**Kick-off: animatronic giant spider for parks, museums and malls**

Theme parks and museums keep asking us for a large spider that moves. We want one standard figure, built to order at about 20 a year: a glossy, hairless black widow about 3 m across the feet, standing on its own spot.

**What it does**
- The two forelegs lift in turn. Each forefoot rises at least 350 mm, up to 20 times a minute.
- The abdomen rocks, its rear end moving at least 120 mm, also up to 20 times a minute.
- The mouth works up to 40 times a minute.
- It runs eight hours a day, often without a pause.

**Where it stands**
- Indoors or outdoors in rain, from -10 to 45 °C, on floors up to 15 mm out of level.
- Within a 3.5 m square and 1.3 m high, moving parts included.
- It must pass an 800 mm door when taken apart for transport, and weigh under 100 kg in all.

**People**
- A barrier stands 1 m beyond the feet, but someone will climb it. The figure must bear a hand push of 150 N: down on a forefoot, sideways on a standing foot, or down on the rear of the abdomen.
- Gaps that close should keep the 25 mm finger clearance of ISO 13854.

**What it connects to**
- Our existing control cabinet: 24 V DC, 14 A, of which a figure may draw 200 W, through one 12-pole lead. It has three on/off outputs that cannot reverse, each with one home-position input.

**Service**
- A technician must reach every drive's fixings with hand tools, without cutting the skin.

**Money and shop**
- Parts and labour should stay under €6,000 a figure, and all tooling together under €10,000.
- We are a steelwork and scenery shop with one welder. Nothing we print can exceed 400 mm in any direction.

The designer's answer:

## What the spider has to withstand

A hand on a forefoot sets most of the sizes. The foot is 1.63 m from the leg's root, so 150 N gives 244 N m there. Sideways on a hind foot, the same push acts 1.55 m beyond the end of the leg's fixing: 232 N m. Normal motion is gentler. A foreleg of about 5.6 kg, taken at 0.6 m ahead of its hinge, needs 33 N m.

## Who carries the body

If the legs carried it, an uneven floor could leave 71 kg on three of them. That is 232 N each at 1.55 m, or 258 MPa in a 34 x 1.8 mm tube (section modulus 1,393 mm³). A sideways push adds 167 MPa at right angles, 307 MPa together, against a yield of 355.

So a steel stand of 720 x 440 mm carries a chassis on three posts of 25 mm, and the legs only reach the floor. A push on a forefoot acts up to 1.52 m ahead of the stand: 228 N m of tipping. On site the stand is therefore anchored with M10 bolts.

The chassis is a 10 mm deck with a 30 mm square backbone above it. The backbone runs through the waist into the abdomen, so every motor sits on the chassis and no cable crosses a moving joint.

## Three outputs that cannot reverse

| Way to move a foreleg | At the brief's limits | Result |
|---|---|---|
| Gearmotor on the hinge | 33 N m to lift, about 248 N m under a hand; must reverse | Large gearbox for each leg, wrong cabinet |
| Electric cylinder on a 145 mm arm | 41 mm each way, 20 times a minute for hours; must reverse | Wrong cabinet |
| Motor turning one way, with crank and rod | 20 mm crank, 145 mm rocker: 16° swing | Chosen |
| One such motor per foreleg | Four outputs with abdomen and mouth | One too many, and dearer |
| One motor for both forelegs | At most 5 N m per leg at the crank | Chosen |

The foreleg motor has a shaft end on each side. Its cranks stand 135° apart, so the legs lift in turn. Worm gears hold the limbs at rest without brakes, and a park switch in each motor gives the home signal.

| Axis | Crank / rocker, mm | Swing | Needed at crank | Rated / stall |
|---|---|---|---|---|
| Forelegs | 20 / 145 | 16° | 33 / 0.145 / 0.92 × 0.02 = 5 N m a leg | 12 / 38 N m |
| Abdomen | 18 / 200 | 10° | 17.7 kg × 9.81 × 0.455 m / 0.2 × 0.018 = 7.1 N m | 12 / 38 N m |
| Mouth | 10 / 49 | 25° | little more than friction | 2 / 6 N m |

The 0.92 allows for the rod's angle to the rocker. A hand on a forefoot raises the crank load to 248 / 0.145 / 0.92 × 0.02 = 37 N m, only just under the motor's stall torque. At the abdomen's rear end a hand makes it about 20 N m.

## Legs thinner than one tube allows

A single 34 mm tube could take the load all the way down, but the hind shin is only 33 mm across outside its skin. Each leg therefore telescopes: 34, 30 and 26 mm tubes, each entering the last by 40 mm and welded on a full-size template. The forefoot push and the leg's weight give about 200 MPa at the femur's root.

Foam halves, carved on a router, close round the tubes. They need no moulds, which suits 20 figures of four leg shapes.

Six legs plug 52 mm on to stubs in the deck, each with one M8 from above. Each foot hangs on an M12 rod that screws out by 20 mm to meet the floor, with 13 mm of thread still engaged.

## The foreleg hinge

The forelegs splay outward, so a push also twists the hinge sideways. Rocker and femur are welded to one hub, and no key carries the leg's moment. Two PTFE-lined bushes, one at each end of the 132 mm hub, turn on one fixed 20 mm axle. With the rod's pull, the axle sees about 185 N m where it leaves its sleeve: 185,000 / 778 mm³ = 238 MPa. I choose quenched and tempered 42CrMo4, hard-chromed for the bushes.

## A light abdomen that grows in the sun

Laid-up glass fibre would need little tooling, but hours of labour for every figure. Two formed ASA halves, 5 mm thick, need two simple hollow tools and little labour. They are glued over a cage of tube and 8 mm rod.

Plastic and steel grow apart by about 2 mm over half the abdomen's height: (95 - 12) × 10⁻⁶ × 60 K × 410 mm, from 20 °C in the shop to about 80 °C for black plastic in the sun. Twelve rubber saddles take that up: it is a fifth of their 10.5 mm height.

The waist gap is 55 mm. A 75 mm ring of open-cell sponge fills it. At 4 kPa over 0.0176 m² it presses with about 70 N. Closed-cell sponge would press several times harder on the cage and the cover, so it must not be substituted.

## A mouth that gives way

At rated torque, stiff fangs would press with 2 / 0.010 × 49 / 101 = 97 N at the tip, and at stall with three times that. They are soft foam, which folds on a finger; what force is left isn't shown, so they must also slip on their shaft.

## Pieces, materials and processes

| Pieces | Material | Process and what it asks |
|---|---|---|
| Stand, backbone, spine | S355 square tube | Sawn; straight or mitred ends |
| Deck, flanges, brackets, rockers | S355 plate | Laser-cut; flat outlines, key holes finished after welding |
| Leg cores | S355 tube | Bent; one radius for each diameter |
| Hubs, stubs, axle sleeve | S355 | Turned; hub and sleeve bores reamed after welding |
| Cranks | S355, zinc-plated | Cut from plate; reamed, keyed and slit for the large motors, set screw at the mouth |
| Abdomen halves | ASA | Formed; 3° draft, seam at the middle |
| Leg skins | Foam, coated | Routed in halves |
| Fangs | Foam | Moulded |
| Front covers, hatch, lower legs | PA12 | Printed; front body split in five, each piece under 400 mm |
| Saddles | Chloroprene | Cut from sheet |

Motors, pillow blocks, rod ends, bushes, rubber buffers and cable glands are bought.

## Cables and rain

The lead ends in a sealed junction box between the posts. Three 8 mm cables rise through split grommets, in holes wide enough for their plugs. The thorax cover reaches under the head with a gutter, and the abdomen has four 8 mm drains at its low points.

## Building it and getting back in

1. Weld and paint the stand and chassis; bolt them together from above.
2. Fit the axle, lower covers, mouth drive and large motors.
3. Fit the abdomen's cage, then the forelegs. Without the cage behind, the forelegs tip the stand forward.
4. Plug in the motors and close the abdomen.
5. Plug on the six standing legs and fit the top covers.

Four screws release the top covers over the foreleg and mouth drives. A hatch in the left flank gives a straight driver access to the waist motor's screws and both pins of its rod.

## Check against the brief

- **Space:** met; 3.08 m wide, 2.82 m long, about 1.2 m high at a raised foreleg.
- **Door:** met; 0.67 m wide with all legs off.
- **Mass:** met on a 71 kg estimate. Foam, welds and paint may add 10 kg; weigh the first figure.
- **Travel:** met; forefoot about 400 mm, abdomen about 160 mm.
- **Speed:** met; 22 cycles a minute for forelegs and abdomen, 45 for the mouth, at rated torque.
- **Eight-hour running:** to be tested.
- **150 N push:** missed at the forelegs' worm, which a hand loads with 37 of 38 N m. Tubes and axle hold by calculation: about 200 MPa in the legs and (79 + 135) N m / 1.81 cm³ = 118 MPa in the spine, against a yield of 355, and 238 MPa in the axle, against 750; welds and the abdomen shell's rear end are to be tested. If that worm strips, the forelegs drop, so their motor needs a stronger gear, which its maker must rate for 37 N m with a proper margin; it may be heavier and dearer, and room for it has to be found, as the present housing ends 1 mm from the right crank.
- **Finger gaps:** missed at the mouth, where only the fangs' softness protects a finger. The forefeet would come down to 21 mm above the floor, so the forelegs are set 1.5° higher on their rockers: 1,430 mm × tan 1.5° = 37 mm, which leaves 58 mm under the forefeet, or 43 mm over a 15 mm high spot. The mouth can't keep 25 mm: openings of 44 + 2 × 25 = 94 mm, for fangs 70 mm apart, would merge and bare the rocker. The fangs must therefore slip on their shaft before they hurt a finger; the torque at which they slip has to be worked out. The waist keeps 39 mm. The abdomen passes the hind legs at an estimated 26 mm, to be measured. The forelegs and the abdomen have no slip clutch, so the barrier is essential. As someone will climb it, a sensor must cut the motors' 24 V once a person is past it; its type, its reach and how far the limbs run on have to be worked out, and it adds cost.
- **Supply:** met at rated load; motors of 140 W in all, three outputs, one lead. Missed at peaks: near stall one large motor draws about 60 × 38 / 12 = 190 W, or 270 W with the others running, against 200 W. The large motors need a current limit, whose setting has to be worked out. Peaks at starting, or under a hand, are to be tested with it.
- **Floor:** met for 15 mm low spots; a foot screwed out shows a gap under its ankle. High spots need packing under the stand.
- **Rain and temperature:** to be tested.
- **Service:** met for the motors' screws and the rods' pins; loosening the waist crank's clamp screw and lifting its motor out through the hatch are to be tried.
- **Cost and tooling:** not costed; parts and labour have to be priced against €6,000, and all tools against €10,000, before release. The shared foreleg motor, formed abdomen, routed foam and printed covers serve them.

## Open points

The model that follows doesn't have these changes yet, and all four hold up its release:

- the sensor behind the barrier
- the stronger gear for the forelegs
- the fangs that slip on their shaft
- the current limit for the large motors

design.py (build123d, millimetres) builds the pieces and their assembly, and ends with product, the parts list, where each made piece names the folder of its shop programs. Part 1 of 3:

FILE: design.py
"""Animatronic giant spider (black widow). It faces +x; a side is -1 for its right and 1 for its left.

A welded stand carries a steel chassis on three posts. Six legs plug on to the chassis; three worm
gearmotors swing the forelegs, the abdomen and the fangs through cranks, rods and rockers.
The limbs have no slip clutch: the figure runs behind a barrier, 1 m beyond its feet.
"""
import math
from bisect import bisect
from collections import namedtuple
from functools import cache
from itertools import accumulate

from build123d import *


RIGHT, LEFT = SIDES = (-1, 1)
ON_FLOOR = (Align.CENTER, Align.CENTER, Align.MIN)
HANGING = (Align.CENTER, Align.CENTER, Align.MAX)
CLEAR = {4: 4.5, 5: 5.5, 6: 6.6, 8: 9, 10: 11}
PITCH = {4: 0.7, 5: 0.8, 6: 1, 8: 1.25, 10: 1.5, 12: 1.75}
GLAND_PITCH = 1.5
THIN, PLATE, THICK = 5, 8, 10  # steel plate
TUBE_WALL, TUBE_CORNER = 2, 4  # square tube
LEAD_IN, SHAFT_CHAMFER = 0.5, 0.8
WELD_PLAY = 0.2  # a side, round what is welded into a hole or slot
HAND = 150  # a visitor's push, in newtons

# Stand
STAND_TUBE, STAND_LENGTH, STAND_WIDTH = 40, 720, 440
BLOCK, BLOCK_HIGH = 90, 55
TAB, ANCHOR_D, ANCHOR_IN = 80, 12, 58  # corner tabs; on site, floor anchors M10 through the bored-out blocks replace the coach screws
COACH_SCREW = (10, 50)
POST_D, POST_WALL = 25, 2
FRONT_POST_X, REAR_POST_X, REAR_POST_Y = 30, -235, 55
POST_FLANGE, POST_BOLTS = (70, 34), 46
STAND_Z = BLOCK_HIGH + THIN + STAND_TUBE / 2
STAND_TOP = STAND_Z + STAND_TUBE / 2
STAND_X = FRONT_POST_X + STAND_TUBE / 2 - STAND_LENGTH / 2
POSTS = [(FRONT_POST_X, 0), *((REAR_POST_X, side * REAR_POST_Y) for side in SIDES)]
POST_TURNS = (90, 0, 0)  # of their flanges, so that no screw lies under the backbone

# Chassis
ROOT_Z = 300  # level of the leg roots and of the covers' seam
DECK_TOP = ROOT_Z + 4
DECK_UNDER = DECK_TOP - THICK
DECK_NOSE, DECK_TAIL = [(220, 66), (198, 91), (84, 91)], [(-216, 78), (-290, 76)]
DECK_FINGER, DECK_HIP = [(-23, 90), (-23, 115), (-41, 115), (-41, 90)], (-108, 90)  # ahead of the third leg, and behind it
DECK_WINDOW = (-123, 54, 80)  # x, length, width; the cables rise through it
BEAM, STOOL_HIGH, STOOL_X = 30, 30, (REAR_POST_X, 70)
BACKBONE_Z = DECK_TOP + STOOL_HIGH + BEAM / 2
BACKBONE_TOP = BACKBONE_Z + BEAM / 2
BACKBONE_TAIL = -521
SHELF, DRIVER_D = (112, 114), 15
SHELF_TOP = BACKBONE_TOP + THICK
STUB_D, STUB_WALL, STUB_IN, STUB_OUT = 30, 5, 30, 52  # a fixed leg's stub: so far in its slot in the deck, so far in the femur
STUB_PLAY, LEG_SCREW_AT, LEG_SCREW_HOLE = 0.2, 30, 8.4  # one M8 from above clocks the femur and draws it down on the stub

# Legs. root: x, y; heading: from straight ahead; lean: inward; coxa: from the deck's edge to the root.
# knee, hock and foot: out and up from the root in the leg's plane; rake: of the tarsus; slim: radius of the shin.
Leg = namedtuple("Leg", "root heading lean coxa knee hock foot tarsus rake slim")
FOOT_R = 8
LONG_TARSUS, SHORT_TARSUS = 290, 260
HIND = Leg((-260, 200), 132.5, 0, 150, (195, 525), (990, 525), (1450, FOOT_R - ROOT_Z), LONG_TARSUS, 12, 16.5)
THIRD = Leg((-100, 170), 104.5, 0, 110, (260, 565), (915, 550), (1395, FOOT_R - ROOT_Z), LONG_TARSUS, 9, 18)
SECOND = Leg((42, 170), 70, 0, 110, (340, 575), (1055, 525), (1450, FOOT_R - ROOT_Z), SHORT_TARSUS, 5, 19.5)
FORE = Leg((135, 152), 29, 8, 0, (455, 700), (1215, 560), (1625, -285), SHORT_TARSUS, 2, 19)
FIXED_LEGS = (HIND, THIRD, SECOND)
FORE_SET = 1.5  # degrees by which a foreleg sits higher on its rocker, for a finger's room under the forefoot
ROOT_R, KNEE_R, HOCK_R, ANKLE_R = 40, 32, 24, 20
CROOK_R = 7  # inside each bend of a fairing, for the ball mill
FAIRING_GAP, ANKLE_STUB = 42, 18
CREASE_AT, CREASE_HALF, CREASE_DEEP = 0.25, 0.03, 1.5  # the patella's joint; the first two are shares of the tibia
GLUE_GAP = 0.2  # round the core
CORE = ((34, 1.8), (30, 1.8), (26, 1.5))  # femur, tibia and shin: telescoping tubes
CORE_BEND = (85, 66, 52)  # their bend radii, as wide as the fairings allow
CORE_PAST, CORE_LAP = 120, 40  # each tube runs so far past its bend, and holds so much of the next
TARSUS_TOP, TARSUS_SOCKET = ANKLE_STUB + 0.5, 45
TARSUS_R, TARSUS_WAIST_R, TARSUS_ROUND, TARSUS_BORE = 20.5, 12, 5, 26.4
TARSUS_ROD, ROD_START, FOOT_CAP = 12, 30, 14  # threaded rod from below the ankle to the foot; it screws out by 20 to meet the floor
PLUG_D, PLUG_LONG, PLUG_HEAD = 22.8, 20, 4  # the rod's nut in the end of the shin tube
PLUG_GROOVE = (CORE[2][0] - PLUG_D) / 2  # bevel under its head; the seam fills it, and is dressed flush

# Abdomen. Its side outline is steered by a radius at each 30 degrees, from straight ahead over the top.
ABDOMEN_X, ABDOMEN_Z, ABDOMEN_HALF = -690, 600, 335
ABDOMEN_RADII = (450, 510, 510, 470, 445, 410, 450, 480, 360, 325, 385, 470)
TAIL_HIGH, TAIL_AT, TAIL_LONG, TAIL_WIDE = 75, 220, 13, 22  # the blunt point; the last three are angles
SHOULDER_IN, SHOULDER_LONG = 35, 40  # depth and angle of the slimmer front flanks, which leave a finger's room at the hind legs
SHELL_WALL, SHELL_DRAFT = 5, 3
WAIST_TILT, WAIST_CUT, WAIST_RING = 37, 415, 5  # the waist's plane: lean, distance from the middle, thickness of the ring on it
RING_NOTCH, RING_WEB = 42, 6  # the ring's notch for the backbone: its width, and what stays below it
WAIST_GAP = 55  # from ring to covers; never under 39 in the stroke, where ISO 13854 asks 25 for a finger
HATCH_AT, HATCH_WINDOW, HATCH_LAP, HATCH_BOLTS = (-450, 458), (232, 160), 18, (130, 168)  # in the left flank, beside the waist drive
HATCH_BED = 0.1  # room for the shell's paint under the hatch
SHELL_SEAM = 0.16  # glue line between the halves, filled and painted over
# Joint strips inside the seam: start from the abdomen's middle, heading, first straight, then (radius, angle) of each arc.
Strip = namedtuple("Strip", "start heading lead arcs")
STRIP_WIDE, STRIP_THICK, STRIP_FLAT = 32, 3, 4
BACK_STRIP = Strip((444, -80), 80.5, STRIP_FLAT, [(945, 8), (530, 10), (360, 56), (410, 22), (475, 22), (435, 30), (520, 7), (940, 9), (485, 16)])
BELLY_STRIP = Strip((-97, -326.6), -4, 150, [(575, 15)])
DRAINS, DRAIN_Z, DRAIN_D = [(-1015, 12), (-595, 22)], 250, 8  # x, y under the low points of tail and belly

# Front body. Rows: x, half width, bottom, top; mostly hidden by the legs
BODY_ROWS = [(-390, 96, 262, 430), (-240, 104, 260, 480), (-170, 120, 255, 505), (-70, 130, 250, 528),
             (20, 130, 250, 532), (120, 120, 252, 520), (272, 105, 260, 500)]
BODY_FULL, FACE_DEPTH, COVER_WALL = (2.7, 3), 75, 3
TOP_SEAM, CHIN_SEAM, SEAM = -41, 15, 0.8
TONGUE_LAP, TONGUE_THICK, TONGUE_PLAY, GUTTER = 26, 4, 0.3, (5, 1.5)  # the thorax reaches under the head, and its gutter leads rain down the sides
PRINT_PLAY = 0.25  # a side, round what is glued into a printed piece
SOCKET_R, RIM_R, RIM_Y = ROOT_R + 1.5, ROOT_R + 5, 135
COVER_BOSS, UNDER_HEAD = 14, 7  # UNDER_HEAD: plastic under each screw of the box
INSERT_LONG = {4: 4, 5: 8}
TAIL_SCREWS, BELLY_SCREWS, CHIN_SCREWS = [(-280, 66)], [(-168, 44), (-32, 92)], [(68, 56), (205, 60)]  # down through the deck
COVER_TABS, COVER_TAB, COVER_SCREW_Z = [(-32, 115), (188, 91)], (18, 40), 333  # x and outer face of each tab for the top covers' side screws
COVER_GRIP, TONGUE_GRIP = 15, 10  # plastic under each of these screws, and the thorax's share of it at the rear pair
THORAX_FOOT = (-236, 68)
EYES = [(6, 32), (19, 31), (8, 45), (24, 43)]  # bearing and elevation from EYES_FROM, for each side
EYES_FROM, EYE_D, EYE_SEAT = (150, 0, 340), 20, 0.5
PALP_ROOT, PALP_HEADING, PALP_SPIGOT = (226, 91, 284), 35, (10, 12)
PALP_POINTS = [(0, 0, 10), (23, -6, 9.5), (42, -56, 8), (50, -118, 5.5)]  # out, up, radius
SLEEVE_LAYER, SLEEVE_LAYERS, SLEEVE_Z = 25, 3, 398  # squeezed by 27% at mid stroke, and by 5 to 47% at its lowest edge
SLEEVE_OUTER, WAIST_OPENING, OPENING_DROP, OPENING_CORNERS = (256, 198), (206, 132), 5, (65, 40)
CUFF_Y, CUFF_D, CUFF_THICK, CUFF_GAP = 114, 60, 18, 12  # foam ring at each foreleg's root, squeezed by a third
CAP_R, CAP_TOP = 42, 25

# Shafts and bearings
SHAFT_D, SHAFT_FIT = 20, 0.02
BLOCK_AXIS, BLOCK_BOLTS, BLOCK_WIDE, BLOCK_FOOT, COLLAR_D, COLLAR_SCREW = 28, 80, 20, 9, 32, 14.5  # pillow block KP004
FORE_AXIS = (FORE.root[0], DECK_TOP + BLOCK_AXIS)
AXLE_FIT, AXLE_TAP, AXLE_SCREW_Y, END_PLAY = 0.06, 18, 32, 0.25  # both forelegs turn on one fixed axle; its chrome takes 0.04 of the fit
AXLE_SLEEVE_D = 34
HUB_D, HUB_IN, HUB_OUT, HUB_FLAT, HUB_WASHER = 54, 20, 26, 19, (28, 2)
HUB_NECK, HUB_SEAT, SEAT_LONG, SEAT_FLAT = 36, 33, 14, 15  # rocker and femur are both welded on the hub; a flat clocks the rocker
Bush = namedtuple("Bush", "bore d long flange")
HUB_BUSH, FANG_BUSH = Bush(SHAFT_D, 23, 20, (30, 1.5)), Bush(8, 12, 8, (16, 2))
WAIST_AXIS = (REAR_POST_X, SHELF_TOP + BLOCK_AXIS)
WAIST_BLOCK_Y, WAIST_SHAFT = 46, 116
BUFFER_D, BUFFER_HIGH, BUFFER_ARM = 20, 15, 44
HEEL_BUFFER_D, HEEL_ARM, HEEL_MEETS = 30, 85, 7  # the pair that catches the abdomen once it has sunk so many degrees
LEVER_HUB, ROCKER_HUB, LEVER_TIP, CRANK_HUB, CRANK_TIP = 22, 26, 15, 16, 13  # radii

# Drives. A linkage: where its motor is, crank radius, link length, where its hinge is, rocker length.
Linkage = namedtuple("Linkage", "motor crank link hinge rocker")
MOTOR_CIRCLE, MOTOR_BOLTS = 51, (-90, 30, 150)  # wiper motor face, three M6
MOTOR_NOSE, MOTOR_JOURNAL, MOTOR_SHAFT, WORM_OFF, CAN_DOWN = 36, 17, 15, 38, 31
MOTOR_KEY, KEY_PROUD = 5, 2  # DIN 6885 5 x 5
MOTOR_Z, MOTOR_PLATE_R, MOTOR_PLATE_LAP = 412, 36, 22
CRANK_THICK, CRANK_OUT = 20, 25  # CRANK_OUT: from the foreleg motor's face to its shaft's shoulder
CRANK_LUG, PINCH_AT, CRANK_SLIT = 23, 15, 1.5  # an M6 across the slit clamps each crank on its shaft
ROD_END = {10: (43, 28, 14, 10.5, 19), 6: (30, 20, 9, 6.75, 12.7)}  # ISO 12240-4: reach, head, ball width, head width, ball
WASHER = {10: (10.5, 20, 2), 8: (8.4, 16, 1.6), 6: (6.4, 12, 1.6), 5: (5.3, 10, 1)}
SPACER, NUT = {10: (10.5, 18, 4), 6: WASHER[6]}, {10: (16, 5), 6: (10, 3)}
LINK, LINK_ROD, MOUTH_ROD = 150, 100, 45
FANG_AXIS, FANG_SHAFT_D, FANG_SHAFT_LONG = (250, BACKBONE_Z), FANG_BUSH.bore, 80
FORE_DRIVE = Linkage((-77, MOTOR_Z), 20, LINK, FORE_AXIS, 145)
WAIST_DRIVE = Linkage((-483, MOTOR_Z), 18, LINK, WAIST_AXIS, 200)
MOUTH_DRIVE = Linkage((150, 388), 10, 82, FANG_AXIS, 49)
FORE_CRANK_AT, FORE_PHASE = -6, 135  # the left crank leads, so that the forelegs lift in turn
PIN_ANGLE = FORE_PHASE / 2  # from a crank's keyway to its pin: the motor's keys lie in line, and the right crank is turned over
WAIST_CRANK_AT, MOUTH_CRANK_AT = 140, 20
FORE_FACE, WAIST_FACE = BEAM / 2 + CRANK_OUT + CRANK_THICK, BEAM / 2 + THICK  # outer faces of cranks and rockers
FANG_BLOCK_X, FANG_BLOCK_FOOT, FANG_BLOCK_WIDE = 105, 65, 20  # the chassis' nose: it holds the forelegs' axle and the fang shaft
MOUTH_FACE_Y, MOUTH_BOLTS, MOUTH_HUB = 1, [(x, y) for x in (11, -29) for y in (-14, 14)], 10
MOUTH_CRANK_Y = FANG_BLOCK_WIDE / 2 + FANG_BUSH.flange[1] + 0.3
MOUTH_FLAT, FANG_SHAFT_FIT = 0.8, 0.04
CROSS_PIN, FANG_PIN_Y, FANG_PIN_LONG = 3, 30, 36  # spring pins ISO 8752
FANG_HUB_Y, FANG_Y, FANG_R, MOUTH_BRIDGE = 21, 35, 22, 39  # the face between the fangs is that wide, and hides the rocker
FANG_POINTS = [(0, 0, 0, FANG_R), (16, -48, 3, 16), (16, -76, -1, 7), (-2, -101, -12, 2.5)]  # along its pin, up, outward, radius

# The abdomen's cage. Hoops: x, half width, radius and angle of the flank above and below the spine, places of the saddles along it.
SPINE_RISE, SPINE_START, UPRIGHT, ROD_D = 32, 26, 20, 8
Hoop = namedtuple("Hoop", "x half upper lower saddles")
HOOPS = (Hoop(-580, 307, (570, 40), (340, 42), (0.06, 0.24, 0.36)), Hoop(-880, 279, (420, 55), (340, 35), (0.155, 0.24, 0.4)))
STRINGER_Y = 240
SADDLE, SADDLE_CROWN = (50, 10.5, 20), 450  # width, height over the rod, length; the saddles sit where the shell is that far off

# Junction box on the stand
BOX, BOX_WALL, LID = (140, 80, 48), 3, 4
BOARD, BOARD_HOLES, BOARD_Z = (96, 62, 1.6), (88, 54), 11
BOX_EARS, LID_SCREWS = [(-32, 47), (-32, -47)], (104, 71)  # it slides in between the posts, and is screwed down outside its seal
GASKET, GASKET_SHUT, LID_STOP = 3, 2, 6  # closed-cell EPDM foam; four stops on the lid set its squeeze
OUTLET_Y, TERMINAL_X, TERMINAL_PITCH = (-15.5, 0, 15.5), 42, 3.5
MOTOR_GLANDS, LEAD_GLAND, EARTH_GLAND = [(-25, 18), (0, 34), (25, 18)], (0, 20), (26, 32)  # y, z; staggered for a spanner
GLAND_NUT, GLAND_IN, GLAND_OUT = 3.5, 8, {12: 22, 16: 25, 20: 25}
EARTH_AT, EARTH_LUG, TOOTHED_WASHER = (-52, 48), 0.8, 1.2
BOX_Z = STAND_TOP + THIN
GROMMET_X, GROMMET_Y, GROMMET_Z, GROMMET_D = -115, (-32, 0, 32), 248, 26  # the motor plugs pass the holes, and the grommets are split
CABLE_D, LEAD_D, WIRE_D, EARTH_D, LEAD_PLUG = 8, 13, 2, 3.5, (-425, -275, 14)
TIE, TIES_X = (4.8, 1.3), (-172, -344)  # they hold the waist motor's cable to the backbone


def sin(a):
    return math.sin(math.radians(a))


def cos(a):
    return math.cos(math.radians(a))


def polar(length, angle, start=(0, 0)):
    return start[0] + length * cos(angle), start[1] + length * sin(angle)


def bearing(a, b):
    return math.degrees(math.atan2(b[1] - a[1], b[0] - a[0]))


def meet(a, ra, b, rb):
    """The point at ra from a and rb from b, left of the line from a to b."""
    d = math.dist(a, b)
    return polar(ra, bearing(a, b) + math.degrees(math.acos((ra ** 2 + d ** 2 - rb ** 2) / (2 * ra * d))), a)


def upright(xz, y, angle=0):
    """Stands a flat piece in a plane across y: its x forward (turned up by angle), its thickness toward -y."""
    return Pos(xz[0], y, xz[1]) * Rot(90, 0, 0) * Rot(0, 0, angle)


def outward(xz, y, side, angle=0):
    """The same on one side of the spider, y from the middle, with the piece's z pointing outward."""
    return upright(xz, side * y, angle) * Rot(90 + 90 * side, 0, 0)


def both(points):
    return [(x, side * y) for x, y in points for side in SIDES]


def grid(size):
    return [(x * size[0] / 2, y * size[1] / 2) for x in SIDES for y in SIDES]


# The linkages

def pins(drive, crank):
    """Crank pin and rocker pin with the crank at that angle."""
    pin = polar(drive.crank, crank, drive.motor)
    return pin, meet(pin, drive.link, drive.hinge, drive.rocker)


def rocker_angle(drive, crank):
    return bearing(drive.hinge, pins(drive, crank)[1])


def swing(drive, crank):
    """How far the rocker goes each way from there, between the dead centres."""
    low, high = (bearing(drive.hinge, meet(drive.motor, drive.link + way * drive.crank, drive.hinge, drive.rocker)) - rocker_angle(drive, crank)
                 for way in (1, -1))
    return [math.floor(100 * low) / 100, math.ceil(100 * high) / 100]


def fore_crank(side):
    return FORE_CRANK_AT + FORE_PHASE * (side == LEFT)


def lift(side):
    return rocker_angle(FORE_DRIVE, fore_crank(side)) - rocker_angle(FORE_DRIVE, fore_crank(RIGHT))


def lever(hub, tip, length, angle=0):
    """Outline of an arm between two round ends."""
    taper = math.degrees(math.acos((hub - tip) / length))
    end = polar(length, angle)
    corners = [polar(hub, angle - taper), polar(tip, angle - taper, end), polar(tip, angle + taper, end), polar(hub, angle + taper)]
    edges = [Edge.make_line(*corners[:2]), Edge.make_three_point_arc(corners[1], polar(tip, angle, end), corners[2]),
             Edge.make_line(*corners[2:]), Edge.make_three_point_arc(corners[3], polar(-hub, angle), corners[0])]
    return Face(Wire(edges))


# Centre lines of the legs

Run = namedtuple("Run", "start way length")
Turn = namedtuple("Turn", "centre radius angle")


def ankle(leg):
    return polar(leg.tarsus, 90 + leg.rake, leg.foot)


def toward(a, b, distance):
    return polar(distance, bearing(a, b), a)


def rounded_line(corners, radii):
    """The straights and the turns between them of a line whose corners are rounded."""
    points = [Vector(p) for p in corners]
    ways = [(b - a).normalized() for a, b in zip(points, points[1:])]
    angles = [math.degrees(math.atan2(a.cross(b).Z, a.dot(b))) for a, b in zip(ways, ways[1:])]
    cuts = [0, *(r * math.tan(math.radians(abs(a) / 2)) for r, a in zip(radii, angles)), 0]
    runs = [Run(points[k] + way * cuts[k], way, (points[k + 1] - points[k]).length - cuts[k] - cuts[k + 1]) for k, way in enumerate(ways)]
    turns = [Turn(run.start + Vector(0, 0, math.copysign(r, a)).cross(run.way), r, a) for run, r, a in zip(runs[1:], radii, angles)]
    return runs, turns


def core_line(leg, k):
    """Centre line of the femur (0), tibia (1) or shin (2) tube."""
    root = [(-leg.coxa, 0), (0, 0)] if leg.coxa else [toward((0, 0), leg.knee, HUB_FLAT)]
    corners = [
        [*root, leg.knee, toward(leg.knee, leg.hock, CORE_PAST)],
        [toward(leg.knee, leg.hock, CORE_PAST - CORE_LAP), leg.hock, toward(leg.hock, ankle(leg), CORE_PAST)],
        [toward(leg.hock, ankle(leg), CORE_PAST - CORE_LAP), ankle(leg), toward(ankle(leg), leg.foot, ANKLE_STUB + TARSUS_SOCKET - PLUG_HEAD)],
    ][k]
    return rounded_line(corners, [CORE_BEND[k]] * (len(corners) - 2))


def fairing_corners(leg):
    root = [(FAIRING_GAP - leg.coxa, 0), (0, 0)] if leg.coxa else [toward((0, 0), leg.knee, CAP_TOP + 1)]
    return [*root, leg.knee, leg.hock, ankle(leg), toward(ankle(leg), leg.foot, ANKLE_STUB)]


def skin_line(leg):
    """A fairing's outside: straights, turns, and for each straight its outline in (along, radius)."""
    skip = 0 if leg.coxa else 1
    runs, turns = rounded_line(fairing_corners(leg), [r + CROOK_R for r in (ROOT_R, KNEE_R, HOCK_R, ANKLE_R)][skip:])
    crease = [(CREASE_AT - CREASE_HALF, 30), (CREASE_AT, 30 - CREASE_DEEP), (CREASE_AT + CREASE_HALF, 29.5)]
    radii = [
        [(0, 38), (1, ROOT_R)],
        [*([(0, ROOT_R), (0.1, 37.5), (0.25, 35.5)] if leg.coxa else [(0, 34)]), (0.55, 33.5), (0.85, 31), (1, KNEE_R)],
        [(0, KNEE_R), (0.12, 30.5), *crease, (0.5, 27.5), (0.88, 23.5), (1, HOCK_R)],
        [(0, HOCK_R), (0.1, 22), (0.5, leg.slim + 1), (0.8, leg.slim), (0.88, leg.slim + 0.5), (0.96, ANKLE_R + 1), (1, ANKLE_R)],
        [(0, ANKLE_R), (1, ANKLE_R)],
    ][skip:]
    return runs, turns, [[(f * run.length, r) for f, r in row] for run, row in zip(runs, radii)]


def groove_line(leg):
    """The same for the groove that takes the core; it steps down behind each weld."""
    big, middle, small = (d / 2 + GLUE_GAP for d, _ in CORE)
    skip = 0 if leg.coxa else 1
    runs, turns = rounded_line(fairing_corners(leg), [CORE_BEND[0], *CORE_BEND][skip:])
    outlines = []
    for run, (a, b, corner) in zip(runs, [(big, big, None), (big, big, None), (big, middle, leg.knee),
                                          (middle, small, leg.hock), (small, small, None)][skip:]):
        step = CORE_PAST + 8 - (run.start - Vector(corner)).length if corner else 0
        outlines.append([(0, a), *([(step, a), (step + 50, b)] if corner else []), (run.length, b)])
    return runs, turns, outlines


def half_round(runs, turns, outlines):
    """What lies above the leg's plane of a round body that follows a centre line."""
    parts = []
    for k, (run, outline) in enumerate(zip(runs, outlines)):
        plane, (end, r) = Plane(run.start, run.way, (0, 0, 1)), outline[-1]
        parts.append(Solid.revolve(plane * Face(Wire.make_polygon([*outline, (end, 0), (0, 0)])), 180, Axis(run.start, run.way)))
        if k < len(turns):
            arc = Edge.make_three_point_arc((end, r, 0), (end, 0, r), (end, -r, 0))
            disc = Face(Wire([arc, Edge.make_line(arc @ 1, arc @ 0)]))
            parts.append(Solid.revolve(plane * disc, abs(turns[k].angle), Axis(turns[k].centre, (0, 0, math.copysign(1, turns[k].angle)))))
    return parts[0].fuse(*parts[1:], glue=True)


def leg_place(leg, side):
    """From a leg's plane (x outward, y up) to the figure."""
    z = FORE_AXIS[1] if leg is FORE else ROOT_Z
    place = Pos(leg.root[0], side * leg.root[1], z) * Rot(0, 0, side * leg.heading) * Rot(90 + side * leg.lean, 0, 0)
    return lifted(side) * place if leg is FORE else place


def lifted(side):
    hinge = Pos(FORE_AXIS[0], 0, FORE_AXIS[1])
    return hinge * Rot(0, -lift(side) - FORE_SET, 0) * hinge.inverse()


def on_coxa(leg, side, inward):
    """On a fixed leg's axis, so far inward of the deck's edge, with y up and z outward."""
    return leg_place(leg, side) * Pos(-leg.coxa - inward, 0, 0) * Rot(0, 90, 0)


def femur_angles():
    """The right foreleg's femur: its rise as seen from the side, and how far it splays outward."""
    way = direction(leg_place(FORE, RIGHT), FORE.knee)
    return bearing((0, 0), (way[0], way[2])), math.degrees(math.asin(-way[1]))


def direction(place, local):
    return list(((place * Pos(*local)).position - place.position).normalized())


def tapered_chain(points):
    """Balls (x, y, z, radius) with a cone between each and the next."""
    balls = [(Vector(p[:3]), p[3]) for p in points]
    parts = [Pos(c) * Solid.make_sphere(r + 0.2) for c, r in balls]
    for (a, ra), (b, rb) in zip(balls, balls[1:]):
        way, length = (b - a).normalized(), (b - a).length
        slope = (ra - rb) / length
        narrow = math.sqrt(1 - slope ** 2)
        parts.append(Solid.make_cone(ra * narrow, rb * narrow, length * narrow ** 2, Plane(a + way * ra * slope, z_dir=way)))
    return parts


# The front body's form

def body_section(x, half, high, power):
    """Half of an outline across x, from the seam up (or down, if high is negative); power 2 is an ellipse, 3 is full."""
    turns = [k * math.pi / 400 for k in range(401)]
    fine = [Vector(x, half * math.copysign(abs(math.cos(t)) ** (2 / power), math.cos(t)), high * round(math.sin(t), 9) ** (2 / power)) for t in turns]
    run = [0, *accumulate((b - a).length for a, b in zip(fine, fine[1:]))]
    spots = [(bisect(run, s := run[-1] * k / 16) - 1, s) for k in range(1, 16)]
    points = [fine[0], *(fine[i] + (fine[i + 1] - fine[i]) * ((s - run[i]) / (run[i + 1] - run[i])) for i, s in spots), fine[-1]]
    ways = [Vector(0, 0, way * math.copysign(run[-1] / 16, high)) for way in (1, -1)]
    return Wire([Edge.make_spline(points, ways, parameters=list(range(17)), scale=False), Edge.make_line(fine[-1], fine[0])])


def even(rows, count=40):
    """Rows at even steps, on curves that pass through the given ones and never overshoot them."""
    steps = [math.hypot(b[0] - a[0], max(abs(v - u) for u, v in zip(a[1:], b[1:]))) for a, b in zip(rows, rows[1:])]
    rates = [[(v - u) / h for u, v in zip(a, b)] for a, b, h in zip(rows, rows[1:], steps)]
    slopes = [rates[0], *([2 * p * q / (p + q) if p * q > 0 else 0 for p, q in zip(a, b)] for a, b in zip(rates, rates[1:])), rates[-1]]
    for i in range(count):
        s, k = i * sum(steps) / (count - 1), 0
        while k < len(steps) - 1 and s > steps[k]:
            s, k = s - steps[k], k + 1
        t, h = s / steps[k], steps[k]
        yield [(1 + 2 * t) * (1 - t) ** 2 * a + t * (1 - t) ** 2 * h * p + t * t * (3 - 2 * t) * b + t * t * (t - 1) * h * q
               for a, b, p, q in zip(rows[k], rows[k + 1], slopes[k], slopes[k + 1])]


@cache
def front_body(up, depth=0):
    """The front body above (1) or below (-1) the seam, so far under the skin. The seam is at z = 0; a room reaches past it."""
    past = up * depth / 3
    rows = [(x, half - depth, (top if up > 0 else bottom) - ROOT_Z - up * depth + past) for x, half, bottom, top in BODY_ROWS]
    nose, half, high = rows.pop()
    rows += [(nose - depth - (FACE_DEPTH - depth) * (1 - math.sqrt(1 - f * f)), half * f, high * f)
             for f in (1, 0.97, 0.93, 0.87, 0.8, 0.7, 0.6, 0.5, 0.4, 0.3, 0.2, 0.12)]
    return Solid.make_loft([Pos(0, 0, -past) * body_section(*row, BODY_FULL[up < 0]) for row in even(rows)])


def waist_plane(ahead):
    """So far ahead of the waist ring's face, with x up along it and z toward the front body."""
    x, z = polar(WAIST_CUT + WAIST_RING, -WAIST_TILT, (ABDOMEN_X, ABDOMEN_Z))
    centre = polar((SLEEVE_Z - z) / cos(WAIST_TILT), 90 - WAIST_TILT, (x, z))
    return Plane((centre[0], 0, centre[1]), (sin(WAIST_TILT), 0, cos(WAIST_TILT)), (cos(WAIST_TILT), 0, -sin(WAIST_TILT))).offset(ahead)


def waist_opening():
    with BuildSketch(mode=Mode.PRIVATE) as opening:
        with Locations((-OPENING_DROP, 0)):
            Rectangle(*WAIST_OPENING)
        for end, radius in zip((0, -1), OPENING_CORNERS):
            fillet(opening.vertices().group_by(Axis.X)[end], radius)
    return opening.sketch


@cache
def eye_places():
    """Where each eye looks out of the head, in the covers' coordinates."""
    start = Vector(EYES_FROM) - Vector(0, 0, ROOT_Z)
    sights = [Axis(start, (cos(up) * cos(out), cos(up) * sin(out), sin(up))) for up, out in both([(up, out) for out, up in EYES])]
    skin = max(front_body(1).faces(), key=lambda face: face.area)
    return [Plane(point, z_dir=normal if normal.Z > 0 else -normal).location
            for point, normal in (max(skin.find_intersection_points(sight), key=lambda hit: hit[0].X) for sight in sights)]


def palp_place(side):
    return Pos(PALP_ROOT[0], side * PALP_ROOT[1], PALP_ROOT[2]) * Rot(0, 0, side * PALP_HEADING) * Rot(90, 0, 0)


# The abdomen's form

def abdomen_point(around, across):
    """A point of the right flank, from the abdomen's middle: x forward, y up, z outward."""
    bell = lambda t: 2 / 3 - t * t + t ** 3 / 2 if t < 1 else max(2 - t, 0) ** 3 / 6
    radius = sum(r * bell(abs((around / 30 - k + 6) % 12 - 6)) for k, r in enumerate(ABDOMEN_RADII))
    radius += TAIL_HIGH * math.exp(-((around - TAIL_AT) / TAIL_LONG) ** 2 - (across / TAIL_WIDE) ** 2)
    radius -= SHOULDER_IN * math.exp(-(((around + 180) % 360 - 180) / SHOULDER_LONG) ** 2) * sin(2 * across) ** 2
    return Vector(*polar(radius * cos(across), around), ABDOMEN_HALF * (sin(across) - sin(SHELL_DRAFT)) / (1 - sin(SHELL_DRAFT)))


@cache
def abdomen_half(depth):
    """The right half as a solid, so far under the skin. It starts a little beyond the seam."""
    rings, count, levels = [], 60, 20
    for level in range(levels):
        across, points = 1 + 88 * level / (levels - 1), []
        for around in (360 * k / count for k in range(count)):
            p = abdomen_point(around, across)
            normal = (abdomen_point(around + 0.01, across) - p).cross(abdomen_point(around, across + 0.01) - p).normalized()
            q = p - normal * depth
            points.append(Vector(q.X, q.Y, {0: p.Z, levels - 1: p.Z - depth}.get(level, q.Z)))
        rings.append(Wire([Edge.make_spline(points, periodic=True, parameters=list(range(count + 1)))]))
    return Solid.make_loft(rings)


HATCH_PLACE = Location((HATCH_AT[0] - ABDOMEN_X, HATCH_AT[1] - ABDOMEN_Z, 0), 90 - WAIST_TILT)


def hatch_outline(lap=0):
    """The window, or what laps it, as seen from the side in the abdomen's coordinates."""
    with BuildSketch(mode=Mode.PRIVATE) as outline, Locations(HATCH_PLACE):
        SlotOverall(*(size + 2 * lap for size in HATCH_WINDOW))
    return outline.sketch


@cache
def on_hatch(along, across):
    """On the left flank's skin, so far from the window's middle, with z pointing out of it."""
    skin = max(abdomen_half(0).faces(), key=lambda face: face.area)
    point, normal = skin.find_intersection_points(Axis((HATCH_PLACE * Pos(along, across)).position, (0, 0, 1)))[0]
    out = Vector(normal.X, normal.Y, -normal.Z) * math.copysign(1, normal.Z)
    return Plane((point.X, point.Y, -point.Z), out.cross(Vector(polar(1, -WAIST_TILT))), out)


def hatch_screws():
    return [on_hatch(*at) for at in grid(HATCH_BOLTS)]


def hoop_arcs(hoop):
    """(radius, angle) of each arc, clockwise from the top of the upright round to its other side."""
    (upper, a), (lower, b) = hoop.upper, hoop.lower
    crown = (hoop.half - UPRIGHT / 2 - upper * (1 - cos(a))) / cos(a)
    belly = (hoop.half - lower * (1 - cos(b))) / cos(b)
    down = [(crown, 90 - a), hoop.upper, hoop.lower]
    return [*down, (belly, 180 - 2 * b), *down[::-1]]


def hoop_heights(hoop):
    """How far its top lies above the spine, and its bottom below."""
    (crown, _), (upper, a), (lower, b), (belly, _) = hoop_arcs(hoop)[:4]
    return upper * sin(a) + crown * (1 - sin(a)), lower * sin(b) + belly * (1 - sin(b))


def hoop_line(hoop):
    with BuildLine(mode=Mode.PRIVATE) as line:
        end, way = Vector(UPRIGHT / 2, hoop_heights(hoop)[0]), Vector(1, 0)
        for radius, angle in hoop_arcs(hoop):
            arc = JernArc(end, way, radius, -angle)
            end, way = arc @ 1, arc % 1
    return line.wire()


def hoop_place(hoop):
    return Pos(hoop.x, 0, ABDOMEN_Z) * Rot(0, 0, -90) * Rot(90, 0, 0)


def saddle_places():
    """On the hoops, each with its y toward the shell: first those of the right side, then those of the left."""
    wall = upright((ABDOMEN_X, ABDOMEN_Z), 0) * max(abdomen_half(SHELL_WALL).faces(), key=lambda face: face.area)
    spots = []
    for hoop in HOOPS:
        line = hoop_place(hoop) * hoop_line(hoop)
        for spot in hoop.saddles:
            out = wall.distance_to_with_closest_points(line @ spot)[1] - line @ spot
            spots.append((line @ spot, out.cross(line % spot), line % spot))
    other = lambda v: Vector(v.X, -v.Y, v.Z)
    return [Plane(*spot).location for spot in spots] + [Plane(other(p), other(x), -other(z)).location for p, x, z in spots]


# Pieces: stock sections and holes

Bore = namedtuple("Bore", "at along d depth kind")  # kind: "drill", "tap" or "ream"


def through(points, d, thick, kind="drill"):
    return [Bore((x, y, thick), (0, 0, -1), d, thick, kind) for x, y in points]


def set_screw_hole(angle, radius, d, thick, depth):
    return Bore((*polar(radius, angle), thick / 2), (*polar(-1, angle), 0), d, depth, "tap")


def bored(holes):
    mouths = [Solid.make_cone(h.d / 2 + LEAD_IN, h.d / 2, LEAD_IN, Plane(h.at, z_dir=h.along)) for h in holes if h.kind == "ream"]
    return [*(Solid.make_cylinder(h.d / 2, h.depth, Plane(h.at, z_dir=h.along)) for h in holes), *mouths]


def square_tube(size, length, start=0, end=0):
    """Along x from 0; each end is mitred about z by that angle."""
    with BuildPart() as tube:
        with BuildSketch(Plane.YZ.offset(-size)):
            RectangleRounded(size, size, TUBE_CORNER)
            offset(amount=-TUBE_WALL, mode=Mode.SUBTRACT)
        extrude(amount=length + 2 * size)
        split(bisect_by=Plane((0, 0, 0), z_dir=polar(1, -start)))
        split(bisect_by=Plane((length, 0, 0), z_dir=polar(-1, -end)))
    return tube.part


def round_bar(d, length, bore=0):
    with BuildPart() as bar:
        Cylinder(d / 2, length, align=ON_FLOOR)
        if bore:
            Hole(bore / 2)
    return bar.part


def plate(outline, thick, holes=()):
    with BuildPart() as flat:
        extrude(outline, thick, dir=(0, 0, 1))
        if holes:
            add(bored(holes), mode=Mode.SUBTRACT)
    return flat.part


def keyway(d, key):
    """DIN 6885, toward +x of a bore."""
    with BuildSketch(mode=Mode.PRIVATE) as slot:
        Rectangle(keyway_reach(d, key), key, align=(Align.MIN, Align.CENTER))
    return slot.sketch


def keyway_reach(d, key):
    return d / 2 + key / 2 - 0.2


# Stand

def make_stand_rail():
    return square_tube(STAND_TUBE, STAND_LENGTH - STAND_TUBE, 45, -45)


def make_stand_end():
    return square_tube(STAND_TUBE, STAND_WIDTH - STAND_TUBE, 45, -45)


def make_stand_cross():
    return square_tube(STAND_TUBE, STAND_WIDTH - 2 * STAND_TUBE)


def make_anchor_tab():
    with BuildSketch() as outline:
        RectangleRounded(TAB, TAB, 5, align=Align.MIN)
        with Locations((ANCHOR_IN, ANCHOR_IN)):
            Circle(ANCHOR_D / 2, mode=Mode.SUBTRACT)
    return plate(outline.sketch, THIN)


BLOCK_HOLES = [Bore((ANCHOR_IN, ANCHOR_IN, BLOCK_HIGH), (0, 0, -1), 7, BLOCK_HIGH, "drill")]


def make_block():
    with BuildPart() as block:
        Box(BLOCK, BLOCK, BLOCK_HIGH, align=Align.MIN)
        add(bored(BLOCK_HOLES), mode=Mode.SUBTRACT)
    return block.part


POST_LONG = DECK_UNDER - PLATE - STAND_TOP


def make_post():
    return round_bar(POST_D, POST_LONG, POST_D - 2 * POST_WALL)


POST_FLANGE_HOLES = through([(way * POST_BOLTS / 2, 0) for way in SIDES], 8, PLATE, "tap")


def make_post_flange():
    with BuildSketch() as outline:
        RectangleRounded(*POST_FLANGE, 6)
        Circle(CLEAR[8] / 2, mode=Mode.SUBTRACT)  # vents the post while it is welded
    return plate(outline.sketch, PLATE, POST_FLANGE_HOLES)


BOX_PLATE_HOLES = through([*BOX_EARS, EARTH_AT], 5, THIN, "tap")


def make_box_plate():
    with BuildSketch() as outline:
        RectangleRounded(BOX[0] - 16, 60, 6)
        with Locations((8 - BOX[0] / 2, 0)):
            RectangleRounded(41, 114, 6, align=(Align.MIN, Align.CENTER))
    return plate(outline.sketch, THIN, BOX_PLATE_HOLES)


# Chassis

POST_SCREWS = [polar(way * POST_BOLTS / 2, turn, post) for post, turn in zip(POSTS, POST_TURNS) for way in SIDES]
PAN_SCREWS = both(TAIL_SCREWS + BELLY_SCREWS + CHIN_SCREWS)
FORE_BUFFERS = both([(FORE_AXIS[0] - BUFFER_ARM, FORE_FACE - THICK / 2)])
DECK_HOLES = [*through(POST_SCREWS, CLEAR[8], THICK), *through(FORE_BUFFERS, 6, THICK, "tap"), *through(PAN_SCREWS, CLEAR[5], THICK)]


def stub_slot(leg):
    """The deck's edge at a fixed leg: a slot for its stub, between two shoulders for the femur's tube."""
    half, shoulder = STUB_D / 2 + WELD_PLAY, STUB_D / 2 + 5
    points = [(shoulder, 0), (half, 0), (half, STUB_IN), (-half, STUB_IN), (-half, 0), (-shoulder, 0)]
    return [polar(ahead, leg.heading - 90, polar(-leg.coxa - inward, leg.heading, leg.root)) for ahead, inward in points]


def make_deck():
    left = [*DECK_NOSE, *stub_slot(SECOND), *DECK_FINGER, *stub_slot(THIRD), DECK_HIP, *stub_slot(HIND), *DECK_TAIL]
    with BuildSketch() as outline:
        Polygon(*left, *((x, -y) for x, y in left[::-1]), align=None)
        with Locations((DECK_WINDOW[0], 0)):
            RectangleRounded(*DECK_WINDOW[1:], 10, mode=Mode.SUBTRACT)
    return plate(outline.sketch, THICK, DECK_HOLES)


STUB_HOLES = [Bore((0, STUB_D / 2, STUB_IN + LEG_SCREW_AT), (0, -1, 0), 8, STUB_D, "tap")]


def make_leg_stub():
    with BuildPart() as stub:
        Cylinder(STUB_D / 2, STUB_IN + STUB_OUT, align=ON_FLOOR)
        chamfer(stub.edges().sort_by(Axis.Z)[-1], 2 * LEAD_IN)
        Hole(STUB_D / 2 - STUB_WALL)
        add(bored(STUB_HOLES), mode=Mode.SUBTRACT)
    return stub.part


COVER_TAB_HOLES = through([(0, COVER_SCREW_Z - DECK_TOP)], 5, THIN, "tap")


def make_cover_tab():
    with BuildSketch() as outline:
        Rectangle(*COVER_TAB, align=(Align.CENTER, Align.MIN))
        fillet(outline.vertices().group_by(Axis.Y)[-1], 6)
    return plate(outline.sketch, THIN, COVER_TAB_HOLES)


def make_stool():
    return square_tube(BEAM, STOOL_HIGH)


BACKBONE_LONG = FANG_BLOCK_X - BACKBONE_TAIL


def make_backbone():
    return square_tube(BEAM, BACKBONE_LONG)


SHELF_SCREWS = [(way * BLOCK_BOLTS / 2, side * WAIST_BLOCK_Y) for side in SIDES for way in SIDES]
SHELF_BUFFER_Y = BEAM / 2 + THICK / 2 + 3
TOE_BUFFERS, HEEL_BUFFERS = (both([(x, SHELF_BUFFER_Y)]) for x in (BUFFER_ARM, -HEEL_ARM))
SHELF_HOLES = [*through(SHELF_SCREWS + HEEL_BUFFERS, 8, THICK, "tap"), *through(TOE_BUFFERS, 6, THICK, "tap")]


def make_bearing_shelf():
    """Its tail carries the heels' buffers. Notches let a straight driver down to the rear posts' screws."""
    with BuildSketch() as outline:
        RectangleRounded(*SHELF, 6)
        RectangleRounded(HEEL_ARM + HEEL_BUFFER_D / 2, 2 * SHELF_BUFFER_Y + HEEL_BUFFER_D, 6, align=(Align.MAX, Align.CENTER))
        with Locations(grid((POST_BOLTS, 2 * REAR_POST_Y))):
            Circle(DRIVER_D / 2, mode=Mode.SUBTRACT)
    return plate(outline.sketch, THICK, SHELF_HOLES)


MOTOR_SCREWS = [polar(MOTOR_CIRCLE / 2, angle) for angle in MOTOR_BOLTS]
MOTOR_PLATE_HOLES = through(both(MOTOR_SCREWS), CLEAR[6], PLATE)


def make_motor_plate():
    """Its foot is welded to the side of the backbone. It takes a motor with its worm above or below."""
    with BuildSketch() as outline:
        Circle(MOTOR_PLATE_R)
        Rectangle(2 * MOTOR_PLATE_R, MOTOR_Z - BACKBONE_TOP + MOTOR_PLATE_LAP, align=(Align.CENTER, Align.MAX))
        Circle(MOTOR_NOSE / 2 + 0.5, mode=Mode.SUBTRACT)
    return plate(outline.sketch, PLATE, MOTOR_PLATE_HOLES)


def make_mouth_motor_plate():
    """The motor slides into its slot from the front."""
    foot = BACKBONE_TOP - MOUTH_DRIVE.motor[1]
    with BuildSketch() as outline:
        with Locations((-38, foot)):
            Rectangle(58, 22 - foot, align=Align.MIN)
        fillet(outline.vertices().group_by(Axis.Y)[-1], 6)
        SlotCenterPoint((20, 0), (0, 0), 14, mode=Mode.SUBTRACT)
        with Locations(MOUTH_BOLTS):
            Circle(CLEAR[4] / 2, mode=Mode.SUBTRACT)
    return plate(outline.sketch, THIN)


FANG_BLOCK_HOLES = through([(0, 0)], FANG_BUSH.d, FANG_BLOCK_WIDE, "ream")


def make_fang_block():
    back, foot = FANG_BLOCK_X - FANG_AXIS[0], DECK_TOP - FANG_AXIS[1]
    with BuildSketch() as outline:
        Polygon((0, -BEAM / 2), (0, BEAM / 2), (back, BEAM / 2), (back, foot), (back + FANG_BLOCK_FOOT, foot),
                (back + FANG_BLOCK_FOOT, -BEAM / 2), align=None)
        Circle(BEAM / 2)
        with Locations((FORE_AXIS[0] - FANG_AXIS[0], FORE_AXIS[1] - FANG_AXIS[1])):
            Circle(AXLE_SLEEVE_D / 2 + WELD_PLAY, mode=Mode.SUBTRACT)
    return plate(outline.sketch, FANG_BLOCK_WIDE, FANG_BLOCK_HOLES)


HUB_START = FORE_FACE - SEAT_LONG
AXLE_SLEEVE_HALF = HUB_START - HUB_BUSH.flange[1] - END_PLAY
AXLE_SLEEVE_HOLES = [Bore((0, 0, AXLE_SLEEVE_HALF), (0, 0, -1), SHAFT_D, 2 * AXLE_SLEEVE_HALF, "ream"),
                     *(Bore((0, AXLE_SLEEVE_D / 2, side * AXLE_SCREW_Y), (0, -1, 0), 6, (AXLE_SLEEVE_D - SHAFT_D) / 2 + 2, "tap") for side in SIDES)]


def make_axle_sleeve():
    with BuildPart() as sleeve:
        Cylinder(AXLE_SLEEVE_D / 2, 2 * AXLE_SLEEVE_HALF)
        chamfer(sleeve.edges().filter_by(GeomType.CIRCLE), LEAD_IN)
        add(bored(AXLE_SLEEVE_HOLES), mode=Mode.SUBTRACT)
    return sleeve.part


# Legs: three bent tubes, welded on a full-size template, in two halves of soft foam that bend to them

def core_tube(leg, k):
    (runs, turns), (d, wall) = core_line(leg, k), CORE[k]
    with BuildPart() as tube:
        with BuildLine():
            for run, turn in zip(runs, [*turns, None]):
                end = Line(run.start, run.start + run.way * run.length) @ 1
                if turn:
                    JernArc(end, run.way, turn.radius, turn.angle)
        with BuildSketch(Plane(runs[0].start, (0, 0, 1), runs[0].way)):
            Circle(d / 2)
            Circle(d / 2 - wall, mode=Mode.SUBTRACT)
        sweep()
        if leg.coxa and k == 0:
            add(bored([Bore((LEG_SCREW_AT - leg.coxa, d / 2, 0), (0, -1, 0), LEG_SCREW_HOLE, d / 2, "drill")]), mode=Mode.SUBTRACT)
    return tube.part


def fairing(leg, half=1):
    with BuildPart() as foam:
        add(half_round(*skin_line(leg)))
        add(half_round(*groove_line(leg)), mode=Mode.SUBTRACT)
        if half < 0:
            mirror(about=Plane.XY, mode=Mode.REPLACE)
    return foam.part


def make_hind_femur_tube():
    return core_tube(HIND, 0)


def make_hind_tibia_tube():
    return core_tube(HIND, 1)


def make_hind_shin_tube():
    return core_tube(HIND, 2)


def make_hind_fairing_a():
    return fairing(HIND)


def make_hind_fairing_b():
    return fairing(HIND, -1)


def make_third_femur_tube():
    return core_tube(THIRD, 0)


def make_third_tibia_tube():
    return core_tube(THIRD, 1)


def make_third_shin_tube():
    return core_tube(THIRD, 2)


def make_third_fairing_a():
    return fairing(THIRD)


def make_third_fairing_b():
    return fairing(THIRD, -1)


def make_second_femur_tube():
    return core_tube(SECOND, 0)


def make_second_tibia_tube():
    return core_tube(SECOND, 1)


def make_second_shin_tube():
    return core_tube(SECOND, 2)


def make_second_fairing_a():
    return fairing(SECOND)


def make_second_fairing_b():
    return fairing(SECOND, -1)


def make_fore_femur_tube():
    return core_tube(FORE, 0)


def make_fore_tibia_tube():
    return core_tube(FORE, 1)


def make_fore_shin_tube():
    return core_tube(FORE, 2)


def make_fore_fairing_a():
    return fairing(FORE)


def make_fore_fairing_b():
    return fairing(FORE, -1)


PLUG_HOLES = through([(0, 0)], TARSUS_ROD, PLUG_LONG, "tap")


def make_shin_plug():
    with BuildPart() as plug:
        Cylinder(PLUG_D / 2, PLUG_LONG, align=ON_FLOOR)
        chamfer(plug.edges().sort_by(Axis.Z)[0], LEAD_IN)
        with Locations((0, 0, PLUG_LONG - PLUG_HEAD)):
            Cone(PLUG_D / 2, CORE[2][0] / 2, PLUG_GROOVE, align=ON_FLOOR)
        with Locations((0, 0, PLUG_LONG)):
            Cylinder(CORE[2][0] / 2, PLUG_HEAD - PLUG_GROOVE, align=HANGING)
        add(bored(PLUG_HOLES), mode=Mode.SUBTRACT)
    return plug.part


def tarsus(length):
    """A sleeve on the threaded rod, which turns with it over the shin tube; z runs from the ankle to the middle of the foot's ball."""
    cap, swelling = Vector(FOOT_R, length - FOOT_CAP), Vector(TARSUS_R, TARSUS_TOP + TARSUS_ROUND)
    waist, top = Vector(TARSUS_WAIST_R, (cap.Y + swelling.Y) / 2), (TARSUS_R - TARSUS_ROUND, TARSUS_TOP)
    with BuildPart() as cone:
        with BuildSketch(Plane.XZ):
            with BuildLine():
                TangentArc(waist, swelling, tangent=waist - cap)
                RadiusArc(top, swelling, -TARSUS_ROUND)
                Polyline(waist, cap, (0, cap.Y), (0, TARSUS_TOP), top)
            make_face()
        revolve(axis=Axis.Z)
        with Locations((0, 0, TARSUS_TOP)):
            Cylinder(TARSUS_BORE / 2, TARSUS_SOCKET, align=ON_FLOOR, mode=Mode.SUBTRACT)
            Cylinder(TARSUS_ROD / 2 + GLUE_GAP, length, align=ON_FLOOR, mode=Mode.SUBTRACT)
    return cone.part


def make_long_tarsus():
    return tarsus(LONG_TARSUS)


def make_short_tarsus():
    return tarsus(SHORT_TARSUS)


def make_foot_cap():
    with BuildPart() as cap:
        Sphere(FOOT_R)
        Cylinder(FOOT_R, FOOT_CAP, align=HANGING)
        Cylinder(TARSUS_ROD / 2 + 0.05, FOOT_CAP, align=HANGING, mode=Mode.SUBTRACT)
    return cap.part


# Foreleg hinges

FEMUR_RISE, FEMUR_SPLAY = femur_angles()
HUB_PLANE = Plane((-HUB_FLAT * cos(FEMUR_SPLAY), 0, HUB_FLAT * sin(FEMUR_SPLAY)), z_dir=(-cos(FEMUR_SPLAY), 0, sin(FEMUR_SPLAY)))


HUB_END = HUB_START - FORE.root[1]
HUB_LONG = HUB_OUT - HUB_END
HUB_HOLES = [Bore((0, 0, HUB_OUT), (0, 0, -1), HUB_BUSH.d, HUB_LONG, "ream")]


def make_foreleg_hub():
    """Its origin is the leg's root; z points outward, and both flats face -x."""
    with BuildPart() as hub:
        with Locations((0, 0, HUB_OUT)):
            for d, length in ((HUB_D, HUB_IN + HUB_OUT), (HUB_NECK, HUB_LONG - SEAT_LONG), (HUB_SEAT, HUB_LONG)):
                Cylinder(d / 2, length, align=HANGING)
        chamfer([hub.edges().sort_by(Axis.Z)[k] for k in (0, -1)], LEAD_IN)
        add(bored([*HUB_HOLES, Bore((0, 0, HUB_END), (0, 0, 1), HUB_BUSH.d, SEAT_LONG, "ream")]), mode=Mode.SUBTRACT)
        split(bisect_by=HUB_PLANE, keep=Keep.BOTTOM)
        with Locations((-SEAT_FLAT, 0, HUB_END)):
            Box(HUB_SEAT, HUB_SEAT, SEAT_LONG, align=(Align.MAX, Align.CENTER, Align.MIN), mode=Mode.SUBTRACT)
    return hub.part


def make_root_cap():
    """A ball over the hub, with a slot for the femur's tube. It keeps the axle's end washer captive, and has a hole for its screw."""
    with BuildPart() as cap:
        Sphere(CAP_R)
        split(bisect_by=HUB_PLANE.offset(CAP_TOP - HUB_FLAT), keep=Keep.BOTTOM)
        split(bisect_by=Plane.XY.offset(CUFF_Y + CUFF_GAP - FORE.root[1]))
        with Locations((0, 0, HUB_OUT)):
            Cylinder(HUB_D / 2 + PRINT_PLAY, 2 * CAP_R, align=HANGING, mode=Mode.SUBTRACT)
            Cylinder(HUB_BUSH.flange[0] / 2 + 0.5, HUB_BUSH.flange[1] + HUB_WASHER[1] + 1, align=ON_FLOOR, mode=Mode.SUBTRACT)
        Hole(6)
        with BuildSketch(Plane(HUB_PLANE.origin, (-sin(FEMUR_SPLAY), 0, -cos(FEMUR_SPLAY)), HUB_PLANE.z_dir).offset(-4)):
            SlotCenterPoint((CAP_R, 0), (0, 0), CORE[0][0] + 6)
        extrude(amount=CAP_R, mode=Mode.SUBTRACT)
    return cap.part


def make_cuff():
    """Half of the ring."""
    with BuildSketch() as outline:
        Circle(CUFF_D / 2)
        Circle(HUB_NECK / 2, mode=Mode.SUBTRACT)
        split(bisect_by=Plane.XZ)
    return plate(outline.sketch, CUFF_THICK)


AXLE_HALF = FORE.root[1] + HUB_OUT + HUB_BUSH.flange[1] + END_PLAY

def make_foreleg_shaft():
    """The fixed axle: it bears no torque."""
    with BuildPart() as shaft:
        Cylinder((SHAFT_D - AXLE_FIT) / 2, 2 * AXLE_HALF)
        chamfer(shaft.edges().filter_by(GeomType.CIRCLE), SHAFT_CHAMFER)
        add(bored([Bore((0, 0, end * AXLE_HALF), (0, 0, -end), 6, AXLE_TAP, "tap") for end in SIDES]), mode=Mode.SUBTRACT)
    return shaft.part


ROCKER_ARM = rocker_angle(FORE_DRIVE, FORE_CRANK_AT)
ROCKER_HOLES = through([polar(FORE_DRIVE.rocker, ROCKER_ARM)], 10, THICK, "tap")


def make_foreleg_rocker():
    """Its heel meets the buffer 4 degrees beyond the top of the stroke."""
    with BuildSketch() as seat:
        Circle(HUB_SEAT / 2 + WELD_PLAY)
        split(bisect_by=Plane(polar(SEAT_FLAT + WELD_PLAY, FEMUR_RISE), z_dir=polar(-1, FEMUR_RISE)))
    with BuildSketch() as outline:
        add(lever(ROCKER_HUB, LEVER_TIP, FORE_DRIVE.rocker, ROCKER_ARM))
        Polygon((0, 5), (-10, 40), (-BUFFER_ARM - BUFFER_D / 2, 17), (-BUFFER_ARM - BUFFER_D / 2, 5), align=None)
        add(seat.sketch, mode=Mode.SUBTRACT)
    return plate(outline.sketch, THICK, ROCKER_HOLES)


PINCH_HOLES = [Bore((-PINCH_AT, way * CRANK_HUB, CRANK_THICK / 2), (0, -way, 0), d, CRANK_HUB, kind)
               for way, d, kind in ((1, CLEAR[6], "drill"), (-1, 6, "tap"))]


def crank_holes(drive):
    return [*through([(0, 0)], MOTOR_SHAFT, CRANK_THICK, "ream"), *through([polar(drive.crank, PIN_ANGLE)], 10, CRANK_THICK, "tap"), *PINCH_HOLES]


def crank_outline(drive):
    with BuildSketch(mode=Mode.PRIVATE) as outline:
        add(lever(CRANK_HUB, CRANK_TIP, drive.crank, PIN_ANGLE))
        Rectangle(CRANK_LUG, 2 * CRANK_HUB, align=(Align.MAX, Align.CENTER))
        fillet(outline.vertices().group_by(Axis.X)[0], 3)
    return outline.sketch


def crank(drive):
    with BuildPart() as arm:
        extrude(crank_outline(drive), CRANK_THICK, dir=(0, 0, 1))
        add(bored(crank_holes(drive)), mode=Mode.SUBTRACT)
        extrude(keyway(MOTOR_SHAFT, MOTOR_KEY), CRANK_THICK, mode=Mode.SUBTRACT)
        Box(CRANK_LUG, CRANK_SLIT, CRANK_THICK, align=(Align.MAX, Align.CENTER, Align.MIN), mode=Mode.SUBTRACT)
    return arm.part


def make_foreleg_crank():
    return crank(FORE_DRIVE)


def make_waist_crank():
    return crank(WAIST_DRIVE)


# Abdomen

def make_waist_shaft():
    with BuildPart() as shaft:
        Cylinder((SHAFT_D - SHAFT_FIT) / 2, WAIST_SHAFT, align=ON_FLOOR)
        chamfer(shaft.edges().filter_by(GeomType.CIRCLE), SHAFT_CHAMFER)
    return shaft.part


YOKE_ARM, YOKE_SET = rocker_angle(WAIST_DRIVE, WAIST_CRANK_AT), 45
YOKE_HOLES = [*through([(0, 0)], SHAFT_D, THICK, "ream"), *through([polar(WAIST_DRIVE.rocker, YOKE_ARM)], 10, THICK, "tap"),
              set_screw_hole(YOKE_SET, LEVER_HUB, 5, THICK, LEVER_HUB - SHAFT_D / 2 + 2)]


def make_yoke_plate():
    """The toe meets its buffer 3 degrees beyond the top of the stroke; the heel lands flat on its own 2 degrees beyond the bottom."""
    end, sole = -HEEL_ARM - HEEL_BUFFER_D / 2, BUFFER_HIGH - BLOCK_AXIS
    with BuildSketch() as outline:
        add(lever(LEVER_HUB, LEVER_TIP, WAIST_DRIVE.rocker, YOKE_ARM))
        with Locations((0, 2)):
            RectangleRounded(BUFFER_ARM + BUFFER_D / 2, 15, 3, align=(Align.MIN, Align.CENTER))
        Polygon((0, sole), (-50, 30), (end, sole + 15), (end, sole), align=None, rotation=-HEEL_MEETS)
    return plate(outline.sketch, THICK, YOKE_HOLES)


ELBOW = (WAIST_AXIS[0] - (ABDOMEN_Z - WAIST_AXIS[1]) * cos(SPINE_RISE) / sin(SPINE_RISE), ABDOMEN_Z)
NECK_LONG, SPINE_LONG = math.dist(ELBOW, WAIST_AXIS) - SPINE_START, ELBOW[0] - HOOPS[1].x + UPRIGHT


def make_spine_neck():
    return square_tube(BEAM, NECK_LONG, end=-SPINE_RISE / 2)


def make_spine():
    return square_tube(BEAM, SPINE_LONG, start=SPINE_RISE / 2)


def upright_long(hoop):
    return round(hoop_heights(hoop)[0] - BEAM / 2 + 6)


def make_front_upright():
    return square_tube(UPRIGHT, upright_long(HOOPS[0]))


def make_rear_upright():
    return square_tube(UPRIGHT, upright_long(HOOPS[1]))


def hoop_rod(hoop):
    line = hoop_line(hoop)
    with BuildPart() as rod:
        with BuildSketch(Plane(line @ 0, (0, 0, 1), line % 0)):
            Circle(ROD_D / 2)
        sweep(path=line)
    return rod.part


def make_front_hoop():
    return hoop_rod(HOOPS[0])


def make_rear_hoop():
    return hoop_rod(HOOPS[1])


def spoke_long(hoop):
    return hoop.half - BEAM / 2 - ROD_D / 2 - 0.05


def make_front_spoke():
    return round_bar(ROD_D, spoke_long(HOOPS[0]))


def make_rear_spoke():
    return round_bar(ROD_D, spoke_long(HOOPS[1]))


RIDGE_LONG, STRINGER_LONG = HOOPS[0].x - HOOPS[1].x - UPRIGHT, HOOPS[0].x - HOOPS[1].x - ROD_D


def make_ridge_rod():
    return round_bar(ROD_D, RIDGE_LONG)


def make_stringer():
    return round_bar(ROD_D, STRINGER_LONG)


def make_saddle():
    """A rubber pad on a hoop, to which the shell is bonded, so that plastic and steel can grow apart."""
    width, high, length = SADDLE
    top = ROD_D / 2 + high
    with BuildPart() as pad:
        with BuildSketch(Plane.XY.offset(-length / 2)):
            Polygon((-width / 2, top + 1), (-width / 2, 6), (-14, -ROD_D / 2), (14, -ROD_D / 2), (width / 2, 6), (width / 2, top + 1), align=None)
            with Locations((0, top - SADDLE_CROWN)):
                Circle(SADDLE_CROWN, mode=Mode.INTERSECT)
            SlotCenterPoint((0, -ROD_D), (0, 0), ROD_D, mode=Mode.SUBTRACT)
        extrude(amount=length)
    return pad.part
